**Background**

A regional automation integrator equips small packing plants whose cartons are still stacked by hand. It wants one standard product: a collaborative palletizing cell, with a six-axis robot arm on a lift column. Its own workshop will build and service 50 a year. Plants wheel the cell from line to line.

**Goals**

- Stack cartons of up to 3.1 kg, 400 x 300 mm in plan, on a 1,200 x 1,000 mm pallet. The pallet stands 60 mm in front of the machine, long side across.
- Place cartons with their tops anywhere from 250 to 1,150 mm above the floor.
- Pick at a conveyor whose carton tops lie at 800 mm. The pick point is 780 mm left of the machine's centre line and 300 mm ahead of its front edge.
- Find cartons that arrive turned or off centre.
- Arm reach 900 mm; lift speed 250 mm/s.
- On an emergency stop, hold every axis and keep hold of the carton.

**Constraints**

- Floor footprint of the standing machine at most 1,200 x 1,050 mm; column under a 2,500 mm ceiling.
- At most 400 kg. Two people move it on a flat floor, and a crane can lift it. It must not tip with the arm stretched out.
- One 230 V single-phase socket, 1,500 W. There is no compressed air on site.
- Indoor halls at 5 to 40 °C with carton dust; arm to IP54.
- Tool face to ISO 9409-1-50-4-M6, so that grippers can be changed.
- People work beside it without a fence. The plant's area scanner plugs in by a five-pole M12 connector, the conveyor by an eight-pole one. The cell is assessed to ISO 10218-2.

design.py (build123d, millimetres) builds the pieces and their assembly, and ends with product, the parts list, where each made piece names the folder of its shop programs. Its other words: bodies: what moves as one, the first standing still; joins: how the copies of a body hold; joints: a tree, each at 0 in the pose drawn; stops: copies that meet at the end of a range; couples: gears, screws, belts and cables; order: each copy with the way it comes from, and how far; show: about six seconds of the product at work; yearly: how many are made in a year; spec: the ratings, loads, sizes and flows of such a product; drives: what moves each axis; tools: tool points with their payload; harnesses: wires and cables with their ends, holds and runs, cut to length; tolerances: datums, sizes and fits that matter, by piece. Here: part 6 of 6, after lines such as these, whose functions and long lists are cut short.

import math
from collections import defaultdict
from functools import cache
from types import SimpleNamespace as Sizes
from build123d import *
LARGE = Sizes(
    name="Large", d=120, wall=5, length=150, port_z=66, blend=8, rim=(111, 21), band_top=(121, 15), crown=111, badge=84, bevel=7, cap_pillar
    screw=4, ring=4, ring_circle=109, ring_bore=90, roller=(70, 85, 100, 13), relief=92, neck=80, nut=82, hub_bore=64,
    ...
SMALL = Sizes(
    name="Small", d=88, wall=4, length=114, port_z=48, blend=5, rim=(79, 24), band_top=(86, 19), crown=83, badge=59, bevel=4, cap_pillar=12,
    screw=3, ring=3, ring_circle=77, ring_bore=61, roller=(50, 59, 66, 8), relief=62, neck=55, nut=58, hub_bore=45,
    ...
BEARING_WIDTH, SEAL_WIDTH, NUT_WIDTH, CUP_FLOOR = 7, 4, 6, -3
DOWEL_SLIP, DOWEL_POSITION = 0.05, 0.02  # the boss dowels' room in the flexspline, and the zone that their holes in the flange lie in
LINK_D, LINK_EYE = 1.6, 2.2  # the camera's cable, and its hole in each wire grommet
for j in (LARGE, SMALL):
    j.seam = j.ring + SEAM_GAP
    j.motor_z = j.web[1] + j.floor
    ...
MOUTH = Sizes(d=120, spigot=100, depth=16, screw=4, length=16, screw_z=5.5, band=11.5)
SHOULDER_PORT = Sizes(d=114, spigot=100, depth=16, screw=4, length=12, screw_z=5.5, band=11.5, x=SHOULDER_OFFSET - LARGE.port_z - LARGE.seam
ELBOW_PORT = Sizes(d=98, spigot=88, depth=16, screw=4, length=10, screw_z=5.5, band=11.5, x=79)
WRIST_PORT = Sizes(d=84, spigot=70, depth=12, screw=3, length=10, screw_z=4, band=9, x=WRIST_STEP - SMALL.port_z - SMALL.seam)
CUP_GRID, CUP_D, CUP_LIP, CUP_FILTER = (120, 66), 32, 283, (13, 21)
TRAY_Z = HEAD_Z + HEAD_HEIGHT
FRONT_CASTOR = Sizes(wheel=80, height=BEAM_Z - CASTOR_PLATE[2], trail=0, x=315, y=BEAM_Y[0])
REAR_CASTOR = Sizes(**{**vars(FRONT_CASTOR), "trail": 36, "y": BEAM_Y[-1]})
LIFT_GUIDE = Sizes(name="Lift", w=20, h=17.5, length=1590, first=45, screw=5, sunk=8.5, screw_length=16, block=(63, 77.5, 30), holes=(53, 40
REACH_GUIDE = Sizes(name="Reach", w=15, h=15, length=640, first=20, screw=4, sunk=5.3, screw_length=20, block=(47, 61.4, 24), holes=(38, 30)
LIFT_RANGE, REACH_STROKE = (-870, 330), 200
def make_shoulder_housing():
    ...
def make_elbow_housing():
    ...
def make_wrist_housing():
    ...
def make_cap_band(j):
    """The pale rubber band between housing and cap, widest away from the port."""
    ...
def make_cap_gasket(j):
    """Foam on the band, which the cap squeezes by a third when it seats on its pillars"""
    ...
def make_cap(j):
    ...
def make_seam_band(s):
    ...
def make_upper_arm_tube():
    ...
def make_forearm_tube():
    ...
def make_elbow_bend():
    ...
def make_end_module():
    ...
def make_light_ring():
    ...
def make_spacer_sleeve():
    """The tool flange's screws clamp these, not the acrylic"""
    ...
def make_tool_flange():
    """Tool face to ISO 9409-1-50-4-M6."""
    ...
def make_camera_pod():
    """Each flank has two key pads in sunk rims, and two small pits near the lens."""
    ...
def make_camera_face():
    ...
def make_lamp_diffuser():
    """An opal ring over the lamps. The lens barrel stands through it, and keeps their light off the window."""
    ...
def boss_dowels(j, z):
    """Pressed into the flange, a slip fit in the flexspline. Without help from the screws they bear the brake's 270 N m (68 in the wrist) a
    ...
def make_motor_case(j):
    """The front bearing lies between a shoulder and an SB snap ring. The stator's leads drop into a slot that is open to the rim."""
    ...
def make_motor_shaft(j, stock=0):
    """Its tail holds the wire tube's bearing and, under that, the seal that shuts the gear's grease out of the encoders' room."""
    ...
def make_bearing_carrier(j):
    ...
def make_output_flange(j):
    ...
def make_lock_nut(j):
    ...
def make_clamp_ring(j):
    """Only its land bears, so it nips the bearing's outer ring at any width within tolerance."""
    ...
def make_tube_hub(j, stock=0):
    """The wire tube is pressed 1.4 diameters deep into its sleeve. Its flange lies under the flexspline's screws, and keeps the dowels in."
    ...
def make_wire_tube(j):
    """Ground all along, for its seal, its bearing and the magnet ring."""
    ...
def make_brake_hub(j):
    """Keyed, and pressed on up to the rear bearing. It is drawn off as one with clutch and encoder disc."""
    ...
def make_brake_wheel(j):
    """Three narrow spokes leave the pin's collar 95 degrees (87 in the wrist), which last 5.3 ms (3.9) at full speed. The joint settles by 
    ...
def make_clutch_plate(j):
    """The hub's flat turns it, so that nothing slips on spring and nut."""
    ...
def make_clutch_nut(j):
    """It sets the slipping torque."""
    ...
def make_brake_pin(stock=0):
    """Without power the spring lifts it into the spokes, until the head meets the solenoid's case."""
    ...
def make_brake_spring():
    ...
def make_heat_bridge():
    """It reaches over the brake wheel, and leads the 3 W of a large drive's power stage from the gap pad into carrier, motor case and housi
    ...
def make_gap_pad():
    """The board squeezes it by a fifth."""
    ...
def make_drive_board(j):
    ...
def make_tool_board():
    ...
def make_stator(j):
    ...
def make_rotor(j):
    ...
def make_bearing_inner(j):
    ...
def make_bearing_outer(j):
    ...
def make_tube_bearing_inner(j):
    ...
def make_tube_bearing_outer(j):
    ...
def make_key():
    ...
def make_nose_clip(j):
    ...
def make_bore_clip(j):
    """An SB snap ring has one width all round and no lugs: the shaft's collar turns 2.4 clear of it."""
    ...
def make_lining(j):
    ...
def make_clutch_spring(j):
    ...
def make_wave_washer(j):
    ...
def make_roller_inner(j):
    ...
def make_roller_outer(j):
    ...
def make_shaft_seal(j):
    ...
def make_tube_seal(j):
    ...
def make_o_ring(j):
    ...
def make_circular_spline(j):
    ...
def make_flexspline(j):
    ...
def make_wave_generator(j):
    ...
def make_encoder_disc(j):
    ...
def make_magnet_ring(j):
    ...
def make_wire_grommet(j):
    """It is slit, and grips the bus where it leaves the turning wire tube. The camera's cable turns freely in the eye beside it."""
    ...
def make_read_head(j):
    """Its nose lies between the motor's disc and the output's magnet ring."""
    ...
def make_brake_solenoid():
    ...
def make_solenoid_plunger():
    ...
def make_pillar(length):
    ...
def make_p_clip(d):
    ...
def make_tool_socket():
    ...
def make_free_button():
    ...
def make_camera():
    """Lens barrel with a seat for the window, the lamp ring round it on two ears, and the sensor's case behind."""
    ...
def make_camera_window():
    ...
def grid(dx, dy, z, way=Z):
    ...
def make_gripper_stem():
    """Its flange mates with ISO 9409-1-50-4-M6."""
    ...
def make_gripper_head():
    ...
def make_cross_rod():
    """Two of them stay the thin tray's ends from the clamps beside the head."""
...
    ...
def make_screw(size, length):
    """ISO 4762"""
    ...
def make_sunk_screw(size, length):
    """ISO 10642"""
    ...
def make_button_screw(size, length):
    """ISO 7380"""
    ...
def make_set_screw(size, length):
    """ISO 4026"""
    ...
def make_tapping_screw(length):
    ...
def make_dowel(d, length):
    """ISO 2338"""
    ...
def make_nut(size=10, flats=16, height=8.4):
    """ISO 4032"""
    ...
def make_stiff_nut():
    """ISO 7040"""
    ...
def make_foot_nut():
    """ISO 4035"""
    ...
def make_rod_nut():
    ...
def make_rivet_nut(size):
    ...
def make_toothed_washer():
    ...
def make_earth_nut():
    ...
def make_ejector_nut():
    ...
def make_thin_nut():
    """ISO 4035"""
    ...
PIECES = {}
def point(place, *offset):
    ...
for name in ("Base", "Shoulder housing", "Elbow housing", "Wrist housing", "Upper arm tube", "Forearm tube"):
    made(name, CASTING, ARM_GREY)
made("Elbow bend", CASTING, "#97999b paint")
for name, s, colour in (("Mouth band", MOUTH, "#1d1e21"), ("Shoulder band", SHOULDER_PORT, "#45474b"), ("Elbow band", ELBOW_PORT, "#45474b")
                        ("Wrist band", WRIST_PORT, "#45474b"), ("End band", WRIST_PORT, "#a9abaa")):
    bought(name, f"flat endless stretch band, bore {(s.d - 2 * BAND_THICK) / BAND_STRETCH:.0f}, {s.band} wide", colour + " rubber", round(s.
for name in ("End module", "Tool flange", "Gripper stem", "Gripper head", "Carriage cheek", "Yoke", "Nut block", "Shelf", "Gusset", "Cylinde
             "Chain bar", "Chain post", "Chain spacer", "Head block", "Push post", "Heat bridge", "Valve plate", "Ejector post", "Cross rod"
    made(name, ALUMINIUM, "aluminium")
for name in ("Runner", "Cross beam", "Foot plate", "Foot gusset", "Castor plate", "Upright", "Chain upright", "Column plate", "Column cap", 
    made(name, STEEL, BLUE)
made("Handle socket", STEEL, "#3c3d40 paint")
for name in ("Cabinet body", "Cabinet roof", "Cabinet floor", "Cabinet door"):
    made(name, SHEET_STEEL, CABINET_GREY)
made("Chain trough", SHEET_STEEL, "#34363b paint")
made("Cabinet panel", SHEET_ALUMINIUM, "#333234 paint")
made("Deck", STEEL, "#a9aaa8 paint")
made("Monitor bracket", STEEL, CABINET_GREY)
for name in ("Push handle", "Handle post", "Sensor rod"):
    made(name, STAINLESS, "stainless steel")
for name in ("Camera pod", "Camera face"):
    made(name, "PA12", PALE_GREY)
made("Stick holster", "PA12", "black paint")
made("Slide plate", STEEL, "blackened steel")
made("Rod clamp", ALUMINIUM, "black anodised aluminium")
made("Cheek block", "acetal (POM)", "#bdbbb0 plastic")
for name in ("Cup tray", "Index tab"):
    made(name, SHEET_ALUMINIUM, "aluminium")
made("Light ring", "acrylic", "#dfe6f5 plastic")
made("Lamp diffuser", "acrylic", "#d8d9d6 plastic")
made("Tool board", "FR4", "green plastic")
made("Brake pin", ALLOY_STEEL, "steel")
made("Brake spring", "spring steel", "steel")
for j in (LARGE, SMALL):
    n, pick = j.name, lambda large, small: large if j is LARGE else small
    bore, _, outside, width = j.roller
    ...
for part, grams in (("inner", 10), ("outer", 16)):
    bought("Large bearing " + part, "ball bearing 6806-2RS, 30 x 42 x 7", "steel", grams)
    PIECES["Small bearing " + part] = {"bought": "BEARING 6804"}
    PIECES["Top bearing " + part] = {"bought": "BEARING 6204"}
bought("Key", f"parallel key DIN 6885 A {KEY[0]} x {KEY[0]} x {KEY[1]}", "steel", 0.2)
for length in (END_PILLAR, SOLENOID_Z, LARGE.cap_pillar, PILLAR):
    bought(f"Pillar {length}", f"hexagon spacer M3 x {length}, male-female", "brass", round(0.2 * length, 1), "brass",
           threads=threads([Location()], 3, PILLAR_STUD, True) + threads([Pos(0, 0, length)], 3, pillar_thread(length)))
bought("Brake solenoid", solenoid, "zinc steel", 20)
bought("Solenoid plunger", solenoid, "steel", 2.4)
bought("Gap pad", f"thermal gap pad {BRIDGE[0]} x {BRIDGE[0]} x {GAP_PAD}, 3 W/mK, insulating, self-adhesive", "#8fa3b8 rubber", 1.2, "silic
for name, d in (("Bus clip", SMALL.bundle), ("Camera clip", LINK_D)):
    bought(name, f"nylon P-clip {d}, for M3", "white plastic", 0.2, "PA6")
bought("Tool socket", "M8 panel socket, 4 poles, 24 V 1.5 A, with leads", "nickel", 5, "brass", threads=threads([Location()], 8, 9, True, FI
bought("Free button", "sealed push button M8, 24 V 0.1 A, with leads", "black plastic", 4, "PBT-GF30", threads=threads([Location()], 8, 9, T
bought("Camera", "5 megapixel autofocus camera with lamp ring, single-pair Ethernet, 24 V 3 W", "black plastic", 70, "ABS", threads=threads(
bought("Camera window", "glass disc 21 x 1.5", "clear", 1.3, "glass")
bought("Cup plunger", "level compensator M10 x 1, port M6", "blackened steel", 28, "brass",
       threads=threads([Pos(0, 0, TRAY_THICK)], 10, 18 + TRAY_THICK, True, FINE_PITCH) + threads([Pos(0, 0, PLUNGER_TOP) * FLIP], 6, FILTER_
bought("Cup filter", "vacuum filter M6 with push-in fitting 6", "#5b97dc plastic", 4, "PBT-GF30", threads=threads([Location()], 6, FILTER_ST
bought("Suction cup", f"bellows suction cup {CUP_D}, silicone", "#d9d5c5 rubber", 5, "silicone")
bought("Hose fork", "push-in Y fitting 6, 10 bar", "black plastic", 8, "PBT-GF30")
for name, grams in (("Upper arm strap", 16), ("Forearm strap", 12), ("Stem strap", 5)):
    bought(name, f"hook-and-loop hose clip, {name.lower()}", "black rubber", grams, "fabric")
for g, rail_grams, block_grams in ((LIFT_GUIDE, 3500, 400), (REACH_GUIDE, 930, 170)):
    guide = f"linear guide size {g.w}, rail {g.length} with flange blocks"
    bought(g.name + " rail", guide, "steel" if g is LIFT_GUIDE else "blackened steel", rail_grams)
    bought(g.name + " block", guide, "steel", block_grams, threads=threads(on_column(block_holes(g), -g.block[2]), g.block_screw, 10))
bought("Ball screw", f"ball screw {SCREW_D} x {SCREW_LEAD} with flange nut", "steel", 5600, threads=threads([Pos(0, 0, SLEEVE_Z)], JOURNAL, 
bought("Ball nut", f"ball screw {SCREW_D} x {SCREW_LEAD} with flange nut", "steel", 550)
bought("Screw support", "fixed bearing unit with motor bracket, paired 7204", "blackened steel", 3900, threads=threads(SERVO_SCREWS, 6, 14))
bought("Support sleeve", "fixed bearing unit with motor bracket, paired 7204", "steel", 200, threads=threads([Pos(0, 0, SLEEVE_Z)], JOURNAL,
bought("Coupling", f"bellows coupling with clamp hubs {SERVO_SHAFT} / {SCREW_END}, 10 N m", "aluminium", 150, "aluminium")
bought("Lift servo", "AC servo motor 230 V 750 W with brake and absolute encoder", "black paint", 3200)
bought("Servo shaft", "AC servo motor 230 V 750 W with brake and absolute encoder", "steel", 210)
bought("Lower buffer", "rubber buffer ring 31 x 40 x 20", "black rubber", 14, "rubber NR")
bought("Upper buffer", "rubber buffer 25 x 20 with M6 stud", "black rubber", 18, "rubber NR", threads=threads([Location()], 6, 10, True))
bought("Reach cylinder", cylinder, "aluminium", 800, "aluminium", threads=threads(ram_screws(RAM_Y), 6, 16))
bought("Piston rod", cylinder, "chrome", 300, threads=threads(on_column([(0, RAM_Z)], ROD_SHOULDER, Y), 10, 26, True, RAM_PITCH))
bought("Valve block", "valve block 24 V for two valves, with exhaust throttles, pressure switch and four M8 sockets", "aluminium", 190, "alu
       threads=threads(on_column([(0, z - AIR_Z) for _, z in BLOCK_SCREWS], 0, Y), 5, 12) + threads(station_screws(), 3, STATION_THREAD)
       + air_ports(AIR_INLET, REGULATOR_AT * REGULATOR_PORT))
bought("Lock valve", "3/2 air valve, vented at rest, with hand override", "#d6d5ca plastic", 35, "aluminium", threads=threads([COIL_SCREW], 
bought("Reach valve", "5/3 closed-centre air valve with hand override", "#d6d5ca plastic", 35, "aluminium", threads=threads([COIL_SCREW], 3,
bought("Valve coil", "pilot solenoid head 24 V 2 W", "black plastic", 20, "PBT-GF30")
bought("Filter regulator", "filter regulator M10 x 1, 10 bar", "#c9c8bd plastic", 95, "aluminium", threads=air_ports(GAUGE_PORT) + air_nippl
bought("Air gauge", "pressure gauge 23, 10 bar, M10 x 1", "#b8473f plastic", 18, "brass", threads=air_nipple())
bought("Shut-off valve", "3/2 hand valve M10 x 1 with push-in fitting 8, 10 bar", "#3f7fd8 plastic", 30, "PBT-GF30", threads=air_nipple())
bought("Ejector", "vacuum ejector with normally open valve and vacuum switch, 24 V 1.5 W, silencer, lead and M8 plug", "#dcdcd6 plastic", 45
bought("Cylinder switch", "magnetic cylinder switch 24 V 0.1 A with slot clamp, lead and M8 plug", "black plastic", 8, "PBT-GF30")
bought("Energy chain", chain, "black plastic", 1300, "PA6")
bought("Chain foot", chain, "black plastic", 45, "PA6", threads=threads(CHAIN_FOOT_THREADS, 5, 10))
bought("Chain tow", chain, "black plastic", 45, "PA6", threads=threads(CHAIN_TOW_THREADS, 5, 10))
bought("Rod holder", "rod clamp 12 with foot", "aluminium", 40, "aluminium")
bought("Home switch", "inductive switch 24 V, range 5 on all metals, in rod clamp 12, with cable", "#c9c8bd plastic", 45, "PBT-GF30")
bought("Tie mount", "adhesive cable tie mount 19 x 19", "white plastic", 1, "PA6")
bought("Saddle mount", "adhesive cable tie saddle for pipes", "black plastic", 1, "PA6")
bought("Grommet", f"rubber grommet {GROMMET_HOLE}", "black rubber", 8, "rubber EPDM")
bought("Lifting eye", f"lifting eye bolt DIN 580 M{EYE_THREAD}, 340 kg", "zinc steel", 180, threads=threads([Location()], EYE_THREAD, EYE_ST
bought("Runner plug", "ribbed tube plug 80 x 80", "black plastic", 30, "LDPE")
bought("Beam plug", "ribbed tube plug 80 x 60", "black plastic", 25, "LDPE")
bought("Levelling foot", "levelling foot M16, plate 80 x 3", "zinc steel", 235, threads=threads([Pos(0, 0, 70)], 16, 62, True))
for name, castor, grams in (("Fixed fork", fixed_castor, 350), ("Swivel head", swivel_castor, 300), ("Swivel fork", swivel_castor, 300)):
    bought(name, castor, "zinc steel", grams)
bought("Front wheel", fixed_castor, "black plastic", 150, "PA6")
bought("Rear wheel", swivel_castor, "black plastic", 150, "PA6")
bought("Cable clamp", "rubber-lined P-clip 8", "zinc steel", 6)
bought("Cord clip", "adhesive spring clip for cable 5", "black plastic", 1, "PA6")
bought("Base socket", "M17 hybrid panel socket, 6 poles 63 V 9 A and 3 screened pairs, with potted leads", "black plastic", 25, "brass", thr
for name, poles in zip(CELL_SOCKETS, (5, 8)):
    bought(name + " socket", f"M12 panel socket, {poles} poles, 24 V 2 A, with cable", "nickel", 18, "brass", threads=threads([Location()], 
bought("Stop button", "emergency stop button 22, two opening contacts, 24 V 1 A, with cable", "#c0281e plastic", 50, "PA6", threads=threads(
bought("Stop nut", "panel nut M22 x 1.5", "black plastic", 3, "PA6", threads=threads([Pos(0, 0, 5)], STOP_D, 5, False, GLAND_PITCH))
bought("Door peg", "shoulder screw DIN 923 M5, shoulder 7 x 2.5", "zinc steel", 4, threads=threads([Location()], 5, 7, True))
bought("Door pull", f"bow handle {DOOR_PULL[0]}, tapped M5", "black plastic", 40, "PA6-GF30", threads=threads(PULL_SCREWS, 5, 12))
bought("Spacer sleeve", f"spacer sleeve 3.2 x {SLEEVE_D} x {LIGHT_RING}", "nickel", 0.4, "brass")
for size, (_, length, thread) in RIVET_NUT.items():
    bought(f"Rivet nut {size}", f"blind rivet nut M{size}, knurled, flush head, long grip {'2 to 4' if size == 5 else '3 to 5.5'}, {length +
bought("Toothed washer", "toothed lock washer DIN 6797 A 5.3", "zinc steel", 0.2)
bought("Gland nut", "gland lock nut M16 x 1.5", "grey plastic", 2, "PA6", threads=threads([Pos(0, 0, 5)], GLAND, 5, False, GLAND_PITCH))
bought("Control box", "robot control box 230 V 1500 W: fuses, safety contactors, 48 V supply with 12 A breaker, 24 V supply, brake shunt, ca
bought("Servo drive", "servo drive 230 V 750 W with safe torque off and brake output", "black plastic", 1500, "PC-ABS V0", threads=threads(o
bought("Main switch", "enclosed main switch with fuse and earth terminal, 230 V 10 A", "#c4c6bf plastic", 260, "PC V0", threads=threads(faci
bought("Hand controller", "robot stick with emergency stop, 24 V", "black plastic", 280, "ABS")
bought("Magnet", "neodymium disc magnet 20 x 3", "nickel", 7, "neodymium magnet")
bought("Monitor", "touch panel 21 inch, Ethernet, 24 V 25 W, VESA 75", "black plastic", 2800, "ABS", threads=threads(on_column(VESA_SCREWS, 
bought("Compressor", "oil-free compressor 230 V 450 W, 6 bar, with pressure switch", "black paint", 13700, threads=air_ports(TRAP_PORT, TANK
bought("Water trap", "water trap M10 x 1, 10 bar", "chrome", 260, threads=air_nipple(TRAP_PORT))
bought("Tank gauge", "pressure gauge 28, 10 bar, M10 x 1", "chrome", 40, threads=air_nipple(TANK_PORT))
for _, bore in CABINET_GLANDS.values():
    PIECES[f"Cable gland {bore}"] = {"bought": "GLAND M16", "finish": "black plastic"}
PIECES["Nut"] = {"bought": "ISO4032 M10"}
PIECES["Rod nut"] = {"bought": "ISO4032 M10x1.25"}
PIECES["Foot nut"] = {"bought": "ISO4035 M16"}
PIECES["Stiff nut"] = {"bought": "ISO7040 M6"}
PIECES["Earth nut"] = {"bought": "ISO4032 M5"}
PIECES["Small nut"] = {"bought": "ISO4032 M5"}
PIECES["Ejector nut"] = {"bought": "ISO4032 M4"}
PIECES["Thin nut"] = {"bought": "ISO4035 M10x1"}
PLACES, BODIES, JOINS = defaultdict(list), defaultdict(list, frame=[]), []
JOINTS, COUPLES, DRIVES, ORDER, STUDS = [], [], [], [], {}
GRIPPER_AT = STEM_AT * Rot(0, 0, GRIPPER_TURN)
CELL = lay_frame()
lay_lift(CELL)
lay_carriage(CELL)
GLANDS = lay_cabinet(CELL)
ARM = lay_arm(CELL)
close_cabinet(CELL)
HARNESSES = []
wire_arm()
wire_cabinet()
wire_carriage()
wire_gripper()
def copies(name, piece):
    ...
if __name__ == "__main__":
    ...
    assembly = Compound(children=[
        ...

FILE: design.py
        *copies("Brake spring", make_brake_spring()),  # Brake spring
        *copies("Brake pin", make_brake_pin()),  # Brake pin
        *copies("Large brake wheel", make_brake_wheel(LARGE)),  # Large brake wheel
        *copies("Large output flange", make_output_flange(LARGE)),  # Large output flange
        *copies("Large clamp ring", make_clamp_ring(LARGE)),  # Large clamp ring
        *copies("Large lock nut", make_lock_nut(LARGE)),  # Large lock nut
        *copies("Large wire tube", make_wire_tube(LARGE)),  # Large wire tube
        *copies("Large tube hub", make_tube_hub(LARGE)),  # Large tube hub
        *copies("Heat bridge", make_heat_bridge()),  # Heat bridge
        *copies("Shoulder housing", make_shoulder_housing()),  # Shoulder housing
        *copies("Large drive board", make_drive_board(LARGE)),  # Large drive board
        *copies("Elbow housing", make_elbow_housing()),  # Elbow housing
        *copies("Small motor shaft", make_motor_shaft(SMALL)),  # Small motor shaft
        *copies("Small motor case", make_motor_case(SMALL)),  # Small motor case
        *copies("Small bearing carrier", make_bearing_carrier(SMALL)),  # Small bearing carrier
        *copies("Small brake wheel", make_brake_wheel(SMALL)),  # Small brake wheel
        *copies("Small output flange", make_output_flange(SMALL)),  # Small output flange
        *copies("Small clamp ring", make_clamp_ring(SMALL)),  # Small clamp ring
        *copies("Small lock nut", make_lock_nut(SMALL)),  # Small lock nut
        *copies("Small wire tube", make_wire_tube(SMALL)),  # Small wire tube
        *copies("Small tube hub", make_tube_hub(SMALL)),  # Small tube hub
        *copies("Wrist housing", make_wrist_housing()),  # Wrist housing
        *copies("Small drive board", make_drive_board(SMALL)),  # Small drive board
        *copies("Upper arm tube", make_upper_arm_tube()),  # Upper arm tube
        *copies("Elbow bend", make_elbow_bend()),  # Elbow bend
        *copies("Forearm tube", make_forearm_tube()),  # Forearm tube
        *copies("Camera face", make_camera_face()),  # Camera face
        *copies("End module", make_end_module()),  # End module
        *copies("Camera pod", make_camera_pod()),  # Camera pod
        *copies("Tool flange", make_tool_flange()),  # Tool flange
        *copies("Tool board", make_tool_board()),  # Tool board
        *copies("Light ring", make_light_ring()),  # Light ring
        *copies("Large cap band", make_cap_band(LARGE)),  # Large cap band
        *copies("Large cap gasket", make_cap_gasket(LARGE)),  # Large cap gasket
        *copies("Large cap", make_cap(LARGE)),  # Large cap
        *copies("Small cap band", make_cap_band(SMALL)),  # Small cap band
        *copies("Small cap gasket", make_cap_gasket(SMALL)),  # Small cap gasket
        *copies("Small cap", make_cap(SMALL)),  # Small cap
        *copies("Gripper stem", make_gripper_stem()),  # Gripper stem
        *copies("Gripper head", make_gripper_head()),  # Gripper head
        *copies("Cup tray", make_cup_tray()),  # Cup tray
        *copies("Cross rod", make_cross_rod()),  # Cross rod
        *copies("Rod clamp", make_rod_clamp()),  # Rod clamp
        *copies("Cheek block", make_cheek_block()),  # Cheek block
        *copies("Cabinet door", make_cabinet_door()),  # Cabinet door
        *copies("Large brake hub", make_brake_hub(LARGE)),  # Large brake hub
        *copies("Large clutch plate", make_clutch_plate(LARGE)),  # Large clutch plate
        *copies("Large clutch nut", make_clutch_nut(LARGE)),  # Large clutch nut
        *copies("Small brake hub", make_brake_hub(SMALL)),  # Small brake hub
        *copies("Small clutch plate", make_clutch_plate(SMALL)),  # Small clutch plate
        *copies("Small clutch nut", make_clutch_nut(SMALL)),  # Small clutch nut
        *copies("Castor plate", make_castor_plate()),  # Castor plate
        *copies("Lamp diffuser", make_lamp_diffuser()),  # Lamp diffuser
        *copies("Stick holster", make_stick_holster()),  # Stick holster
        *copies("Levelling foot", make_levelling_foot()),  # Levelling foot
        *copies("Foot nut", make_foot_nut()),  # Foot nut

        *copies("Runner plug", make_runner_plug()),  # Runner plug
        *copies("Beam plug", make_beam_plug()),  # Beam plug
        *copies("Grommet", make_grommet()),  # Grommet
        *copies("Rivet nut 6", make_rivet_nut(6)),  # Rivet nut 6
        *copies("Toothed washer", make_toothed_washer()),  # Toothed washer
        *copies("Earth nut", make_earth_nut()),  # Earth nut
        *copies("Stiff nut", make_stiff_nut()),  # Stiff nut
        *copies("Lift rail", make_rail(LIFT_GUIDE)),  # Lift rail
        *copies("Lift block", make_block(LIFT_GUIDE)),  # Lift block
        *copies("Screw support", make_screw_support()),  # Screw support
        *copies("Support sleeve", make_support_sleeve()),  # Support sleeve
        *copies("Lower buffer", make_lower_buffer()),  # Lower buffer
        *copies("Ball screw", make_ball_screw()),  # Ball screw
        *copies("Ball nut", make_ball_nut()),  # Ball nut
        *copies("Coupling", make_coupling()),  # Coupling
        *copies("Lift servo", make_lift_servo()),  # Lift servo
        *copies("Servo shaft", make_servo_shaft()),  # Servo shaft
        *copies("Top bearing inner", make_top_bearing_inner()),  # Top bearing inner
        *copies("Top bearing outer", make_top_bearing_outer()),  # Top bearing outer
        *copies("Upper buffer", make_upper_buffer()),  # Upper buffer
        *copies("Rod holder", make_rod_holder()),  # Rod holder
        *copies("Home switch", make_home_switch()),  # Home switch
        *copies("Tie mount", make_tie_mount()),  # Tie mount
        *copies("Reach rail", make_rail(REACH_GUIDE)),  # Reach rail
        *copies("Reach block", make_block(REACH_GUIDE)),  # Reach block
        *copies("Reach cylinder", make_reach_cylinder()),  # Reach cylinder
        *copies("Piston rod", make_piston_rod()),  # Piston rod
        *copies("Valve block", make_valve_block()),  # Valve block
        *copies("Lock valve", make_solenoid_valve()),  # Lock valve
        *copies("Reach valve", make_solenoid_valve()),  # Reach valve
        *copies("Valve coil", make_valve_coil()),  # Valve coil
        *copies("Filter regulator", make_filter_regulator()),  # Filter regulator
        *copies("Air gauge", make_air_gauge()),  # Air gauge
        *copies("Shut-off valve", make_shut_off_valve()),  # Shut-off valve
        *copies("Ejector", make_ejector()),  # Ejector
        *copies("Ejector nut", make_ejector_nut()),  # Ejector nut
        *copies("Rivet nut 5", make_rivet_nut(5)),  # Rivet nut 5
        *copies("Chain foot", make_chain_foot()),  # Chain foot
        *copies("Chain tow", make_chain_tow()),  # Chain tow
        *copies("Energy chain", make_energy_chain()),  # Energy chain
        *copies("Nut", make_nut()),  # Nut
        *copies("Cable gland 8.1", make_cable_gland(8.1)),  # Cable gland 8.1
        *copies("Rod nut", make_rod_nut()),  # Rod nut
        *copies("Control box", make_control_box()),  # Control box
        *copies("Servo drive", make_servo_drive()),  # Servo drive
        *copies("Main switch", make_main_switch()),  # Main switch
        *copies("Cable gland 5.7", make_cable_gland(5.7)),  # Cable gland 5.7
        *copies("Gland nut", make_gland_nut()),  # Gland nut
        *copies("Hand controller", make_hand_controller()),  # Hand controller
        *copies("Magnet", make_magnet()),  # Magnet
        *copies("Monitor", make_monitor()),  # Monitor
        *copies("Large rotor", make_rotor(LARGE)),  # Large rotor
        *copies("Large bearing inner", make_bearing_inner(LARGE)),  # Large bearing inner
        *copies("Large bearing outer", make_bearing_outer(LARGE)),  # Large bearing outer
        *copies("Large stator", make_stator(LARGE)),  # Large stator
        *copies("Large wave washer", make_wave_washer(LARGE)),  # Large wave washer
        *copies("Large shaft seal", make_shaft_seal(LARGE)),  # Large shaft seal
        *copies("Large wave generator", make_wave_generator(LARGE)),  # Large wave generator
        *copies("Large encoder disc", make_encoder_disc(LARGE)),  # Large encoder disc
        *copies("Large read head", make_read_head(LARGE)),  # Large read head
        *copies("Pillar 12", make_pillar(12)),  # Pillar 12
        *copies("Brake solenoid", make_brake_solenoid()),  # Brake solenoid
        *copies("Solenoid plunger", make_solenoid_plunger()),  # Solenoid plunger
        *copies("Large o ring", make_o_ring(LARGE)),  # Large o ring
        *copies("Large roller inner", make_roller_inner(LARGE)),  # Large roller inner
        *copies("Large roller outer", make_roller_outer(LARGE)),  # Large roller outer
        *copies("Large flexspline", make_flexspline(LARGE)),  # Large flexspline
        *copies("Large circular spline", make_circular_spline(LARGE)),  # Large circular spline
        *copies("Large magnet ring", make_magnet_ring(LARGE)),  # Large magnet ring
        *copies("Pillar 20", make_pillar(20)),  # Pillar 20
        *copies("Small rotor", make_rotor(SMALL)),  # Small rotor
        *copies("Small bearing inner", make_bearing_inner(SMALL)),  # Small bearing inner
        *copies("Small bearing outer", make_bearing_outer(SMALL)),  # Small bearing outer
        *copies("Small stator", make_stator(SMALL)),  # Small stator
        *copies("Small wave washer", make_wave_washer(SMALL)),  # Small wave washer
        *copies("Small shaft seal", make_shaft_seal(SMALL)),  # Small shaft seal
        *copies("Small wave generator", make_wave_generator(SMALL)),  # Small wave generator
        *copies("Small encoder disc", make_encoder_disc(SMALL)),  # Small encoder disc
        *copies("Small read head", make_read_head(SMALL)),  # Small read head
        *copies("Small o ring", make_o_ring(SMALL)),  # Small o ring
        *copies("Small roller inner", make_roller_inner(SMALL)),  # Small roller inner
        *copies("Small roller outer", make_roller_outer(SMALL)),  # Small roller outer
        *copies("Small flexspline", make_flexspline(SMALL)),  # Small flexspline
        *copies("Small circular spline", make_circular_spline(SMALL)),  # Small circular spline
        *copies("Small magnet ring", make_magnet_ring(SMALL)),  # Small magnet ring
        *copies("Mouth band", make_seam_band(MOUTH)),  # Mouth band
        *copies("Shoulder band", make_seam_band(SHOULDER_PORT)),  # Shoulder band
        *copies("Elbow band", make_seam_band(ELBOW_PORT)),  # Elbow band
        *copies("Wrist band", make_seam_band(WRIST_PORT)),  # Wrist band
        *copies("Camera window", make_camera_window()),  # Camera window
        *copies("Camera", make_camera()),  # Camera
        *copies("Tool socket", make_tool_socket()),  # Tool socket
        *copies("Free button", make_free_button()),  # Free button
        *copies("End band", make_seam_band(WRIST_PORT)),  # End band
        *copies("Bus clip", make_p_clip(SMALL.bundle)),  # Bus clip
        *copies("Camera clip", make_p_clip(LINK_D)),  # Camera clip
        *copies("Pillar 6", make_pillar(6)),  # Pillar 6
        *copies("Spacer sleeve", make_spacer_sleeve()),  # Spacer sleeve
        *copies("Large wire grommet", make_wire_grommet(LARGE)),  # Large wire grommet
        *copies("Small wire grommet", make_wire_grommet(SMALL)),  # Small wire grommet
        *copies("Hose fork", make_hose_fork()),  # Hose fork
        *copies("Cup plunger", make_cup_plunger()),  # Cup plunger
        *copies("Cup filter", make_cup_filter()),  # Cup filter
        *copies("Thin nut", make_thin_nut()),  # Thin nut
        *copies("Suction cup", make_suction_cup()),  # Suction cup
        *copies("Saddle mount", make_saddle_mount()),  # Saddle mount
        *copies("Upper arm strap", make_upper_arm_strap()),  # Upper arm strap
        *copies("Forearm strap", make_forearm_strap()),  # Forearm strap
        *copies("Stem strap", make_stem_strap()),  # Stem strap
        *copies("Compressor", make_compressor()),  # Compressor
        *copies("Water trap", make_water_trap()),  # Water trap
        *copies("Tank gauge", make_tank_gauge()),  # Tank gauge
        *copies("Large tube seal", make_tube_seal(LARGE)),  # Large tube seal
        *copies("Large tube bearing inner", make_tube_bearing_inner(LARGE)),  # Large tube bearing inner
        *copies("Large tube bearing outer", make_tube_bearing_outer(LARGE)),  # Large tube bearing outer
        *copies("Large nose clip", make_nose_clip(LARGE)),  # Large nose clip
        *copies("Large bore clip", make_bore_clip(LARGE)),  # Large bore clip
        *copies("Large lining", make_lining(LARGE)),  # Large lining
        *copies("Large clutch spring", make_clutch_spring(LARGE)),  # Large clutch spring
        *copies("Small tube seal", make_tube_seal(SMALL)),  # Small tube seal
        *copies("Small tube bearing inner", make_tube_bearing_inner(SMALL)),  # Small tube bearing inner
        *copies("Small tube bearing outer", make_tube_bearing_outer(SMALL)),  # Small tube bearing outer
        *copies("Small nose clip", make_nose_clip(SMALL)),  # Small nose clip
        *copies("Small bore clip", make_bore_clip(SMALL)),  # Small bore clip
        *copies("Small lining", make_lining(SMALL)),  # Small lining
        *copies("Small clutch spring", make_clutch_spring(SMALL)),  # Small clutch spring
        *copies("Key", make_key()),  # Key
        *copies("Cylinder switch", make_cylinder_switch()),  # Cylinder switch
        *copies("Cable clamp", make_cable_clamp()),  # Cable clamp
        *copies("Cord clip", make_cord_clip()),  # Cord clip
        *copies("Base socket", make_base_socket()),  # Base socket
        *copies("Guard socket", make_cell_socket()),  # Guard socket
        *copies("Conveyor socket", make_cell_socket()),  # Conveyor socket
        *copies("Lifting eye", make_lifting_eye()),  # Lifting eye
        *copies("Gap pad", make_gap_pad()),  # Gap pad
        *copies("Stop button", make_stop_button()),  # Stop button
        *copies("Door peg", make_door_peg()),  # Door peg
        *copies("Door pull", make_door_pull()),  # Door pull
        *copies("Fixed fork", make_fixed_fork()),  # Fixed fork
        *copies("Swivel head", make_swivel_head()),  # Swivel head
        *copies("Swivel fork", make_swivel_fork()),  # Swivel fork
        *copies("Front wheel", make_castor_wheel(FRONT_CASTOR)),  # Front wheel
        *copies("Rear wheel", make_castor_wheel(REAR_CASTOR)),  # Rear wheel
        *copies("Stop nut", make_nut(STOP_D, 27, 5)),  # Stop nut
        *copies("Small nut", make_earth_nut()),  # Small nut
        *copies("Pillar 15", make_pillar(15)),  # Pillar 15
        *copies("Button screw M4x12", make_button_screw(4, 12)),  # Button screw M4x12
        *copies("Button screw M4x16", make_button_screw(4, 16)),  # Button screw M4x16
        *copies("Button screw M5x10", make_button_screw(5, 10)),  # Button screw M5x10
        *copies("Button screw M5x12", make_button_screw(5, 12)),  # Button screw M5x12
        *copies("Button screw M5x16", make_button_screw(5, 16)),  # Button screw M5x16
        *copies("Button screw M6x16", make_button_screw(6, 16)),  # Button screw M6x16
        *copies("Button screw M6x20", make_button_screw(6, 20)),  # Button screw M6x20
        *copies("Dowel 3x14", make_dowel(3, 14)),  # Dowel 3x14
        *copies("Dowel 3x8", make_dowel(3, 8)),  # Dowel 3x8
        *copies("Dowel 4x10", make_dowel(4, 10)),  # Dowel 4x10
        *copies("Dowel 4x12", make_dowel(4, 12)),  # Dowel 4x12
        *copies("Dowel 6x12", make_dowel(6, 12)),  # Dowel 6x12
        *copies("Dowel 6x16", make_dowel(6, 16)),  # Dowel 6x16
        *copies("Screw M10x30", make_screw(10, 30)),  # Screw M10x30
        *copies("Screw M10x45", make_screw(10, 45)),  # Screw M10x45
        *copies("Screw M3x12", make_screw(3, 12)),  # Screw M3x12
        *copies("Screw M3x20", make_screw(3, 20)),  # Screw M3x20
        *copies("Screw M3x40", make_screw(3, 40)),  # Screw M3x40
        *copies("Screw M3x5", make_screw(3, 5)),  # Screw M3x5
        *copies("Screw M3x8", make_screw(3, 8)),  # Screw M3x8
        *copies("Screw M4x12", make_screw(4, 12)),  # Screw M4x12
        *copies("Screw M4x20", make_screw(4, 20)),  # Screw M4x20
        *copies("Screw M4x40", make_screw(4, 40)),  # Screw M4x40
        *copies("Screw M4x60", make_screw(4, 60)),  # Screw M4x60
        *copies("Screw M4x8", make_screw(4, 8)),  # Screw M4x8
        *copies("Screw M5x16", make_screw(5, 16)),  # Screw M5x16
        *copies("Screw M5x20", make_screw(5, 20)),  # Screw M5x20
        *copies("Screw M5x25", make_screw(5, 25)),  # Screw M5x25
        *copies("Screw M5x30", make_screw(5, 30)),  # Screw M5x30
        *copies("Screw M5x35", make_screw(5, 35)),  # Screw M5x35
        *copies("Screw M6x16", make_screw(6, 16)),  # Screw M6x16
        *copies("Screw M6x20", make_screw(6, 20)),  # Screw M6x20
        *copies("Screw M6x25", make_screw(6, 25)),  # Screw M6x25
        *copies("Screw M6x30", make_screw(6, 30)),  # Screw M6x30
        *copies("Screw M6x35", make_screw(6, 35)),  # Screw M6x35
        *copies("Screw M6x50", make_screw(6, 50)),  # Screw M6x50
        *copies("Screw M8x12", make_screw(8, 12)),  # Screw M8x12
        *copies("Screw M8x16", make_screw(8, 16)),  # Screw M8x16
        *copies("Screw M8x25", make_screw(8, 25)),  # Screw M8x25
        *copies("Screw M8x40", make_screw(8, 40)),  # Screw M8x40
        *copies("Screw M8x70", make_screw(8, 70)),  # Screw M8x70
        *copies("Screw M8x80", make_screw(8, 80)),  # Screw M8x80
        *copies("Set screw M2x4", make_set_screw(2, 4)),  # Set screw M2x4
        *copies("Sunk screw M3x10", make_sunk_screw(3, 10)),  # Sunk screw M3x10
        *copies("Sunk screw M3x20", make_sunk_screw(3, 20)),  # Sunk screw M3x20
        *copies("Sunk screw M4x10", make_sunk_screw(4, 10)),  # Sunk screw M4x10
        *copies("Sunk screw M4x12", make_sunk_screw(4, 12)),  # Sunk screw M4x12
        *copies("Sunk screw M4x16", make_sunk_screw(4, 16)),  # Sunk screw M4x16
        *copies("Sunk screw M5x16", make_sunk_screw(5, 16)),  # Sunk screw M5x16
        *copies("Sunk screw M6x20", make_sunk_screw(6, 20)),  # Sunk screw M6x20
        *copies("Tapping screw 19", make_tapping_screw(19)),  # Tapping screw 19
        *copies("Tapping screw 9.5", make_tapping_screw(9.5)),  # Tapping screw 9.5
    ])

product = {
    "name": "Cobot palletizer on a lift column",
    "yearly": 50,
    "pieces": PIECES,
    "bodies": BODIES,
    "joins": JOINS,
    "joints": JOINTS,
    "couples": COUPLES,
    "drives": DRIVES,
    "stops": [{"joint": "lift", "at": LIFT_RANGE[0], "between": ["Ball nut-1", "Lower buffer-1"]},
              {"joint": "lift", "at": LIFT_RANGE[1], "between": ["Carriage cheek-1", "Upper buffer-1"]},
              *[{"joint": "reach", "at": at, "between": ["Piston rod-1", "Reach cylinder-1"]} for at in (0, REACH_STROKE)]],
    "tools": [{"on": "Cup tray-1", "at": point(GRIPPER_AT, 0, 0, CUP_LIP), "payload_kg": 3.1}],  # the arm's 4 kg, less the gripper
    "tolerances": {f"{j.name} output flange": {"features": [{"at": list(p.position), "position": DOWEL_POSITION} for p in boss_dowels(j, CUP_FLOOR - 2)]} for j in (LARGE, SMALL)},
    "order": ORDER,
    "harnesses": HARNESSES,
    "show": [{"move": {"lift": -330, "reach": REACH_STROKE}, "seconds": 1.4},
             {"move": {"lift": 0, "reach": 0}, "seconds": 1.4},
             {"move": {"J1": -70, "J2": 30, "J3": -18, "J4": 12, "J5": 6, "J6": 90}, "seconds": 1.3},
             {"move": {"lift": -650, "J5": 0}, "seconds": 1.6},
             {"move": {"lift": 0, "J1": 0, "J2": 0, "J3": 0, "J4": 0, "J6": 0}, "seconds": 1.8}],
    "spec": {"grams": 22600 + 900 + 288000,
             "volts": 230, "watts": 1500,
             "flows": [{"of": "air", "bar": 0.8, "in": point(GRIPPER_AT * cup, 0, 0, CUP_LIP - 2), "out": point(GRIPPER_AT * cup, 0, 0, TRAY_Z + PLUNGER_TOP - CUP_FILTER[1] + 2), "bore": 3}
                       for cup in grid(*CUP_GRID, 0)]},
}
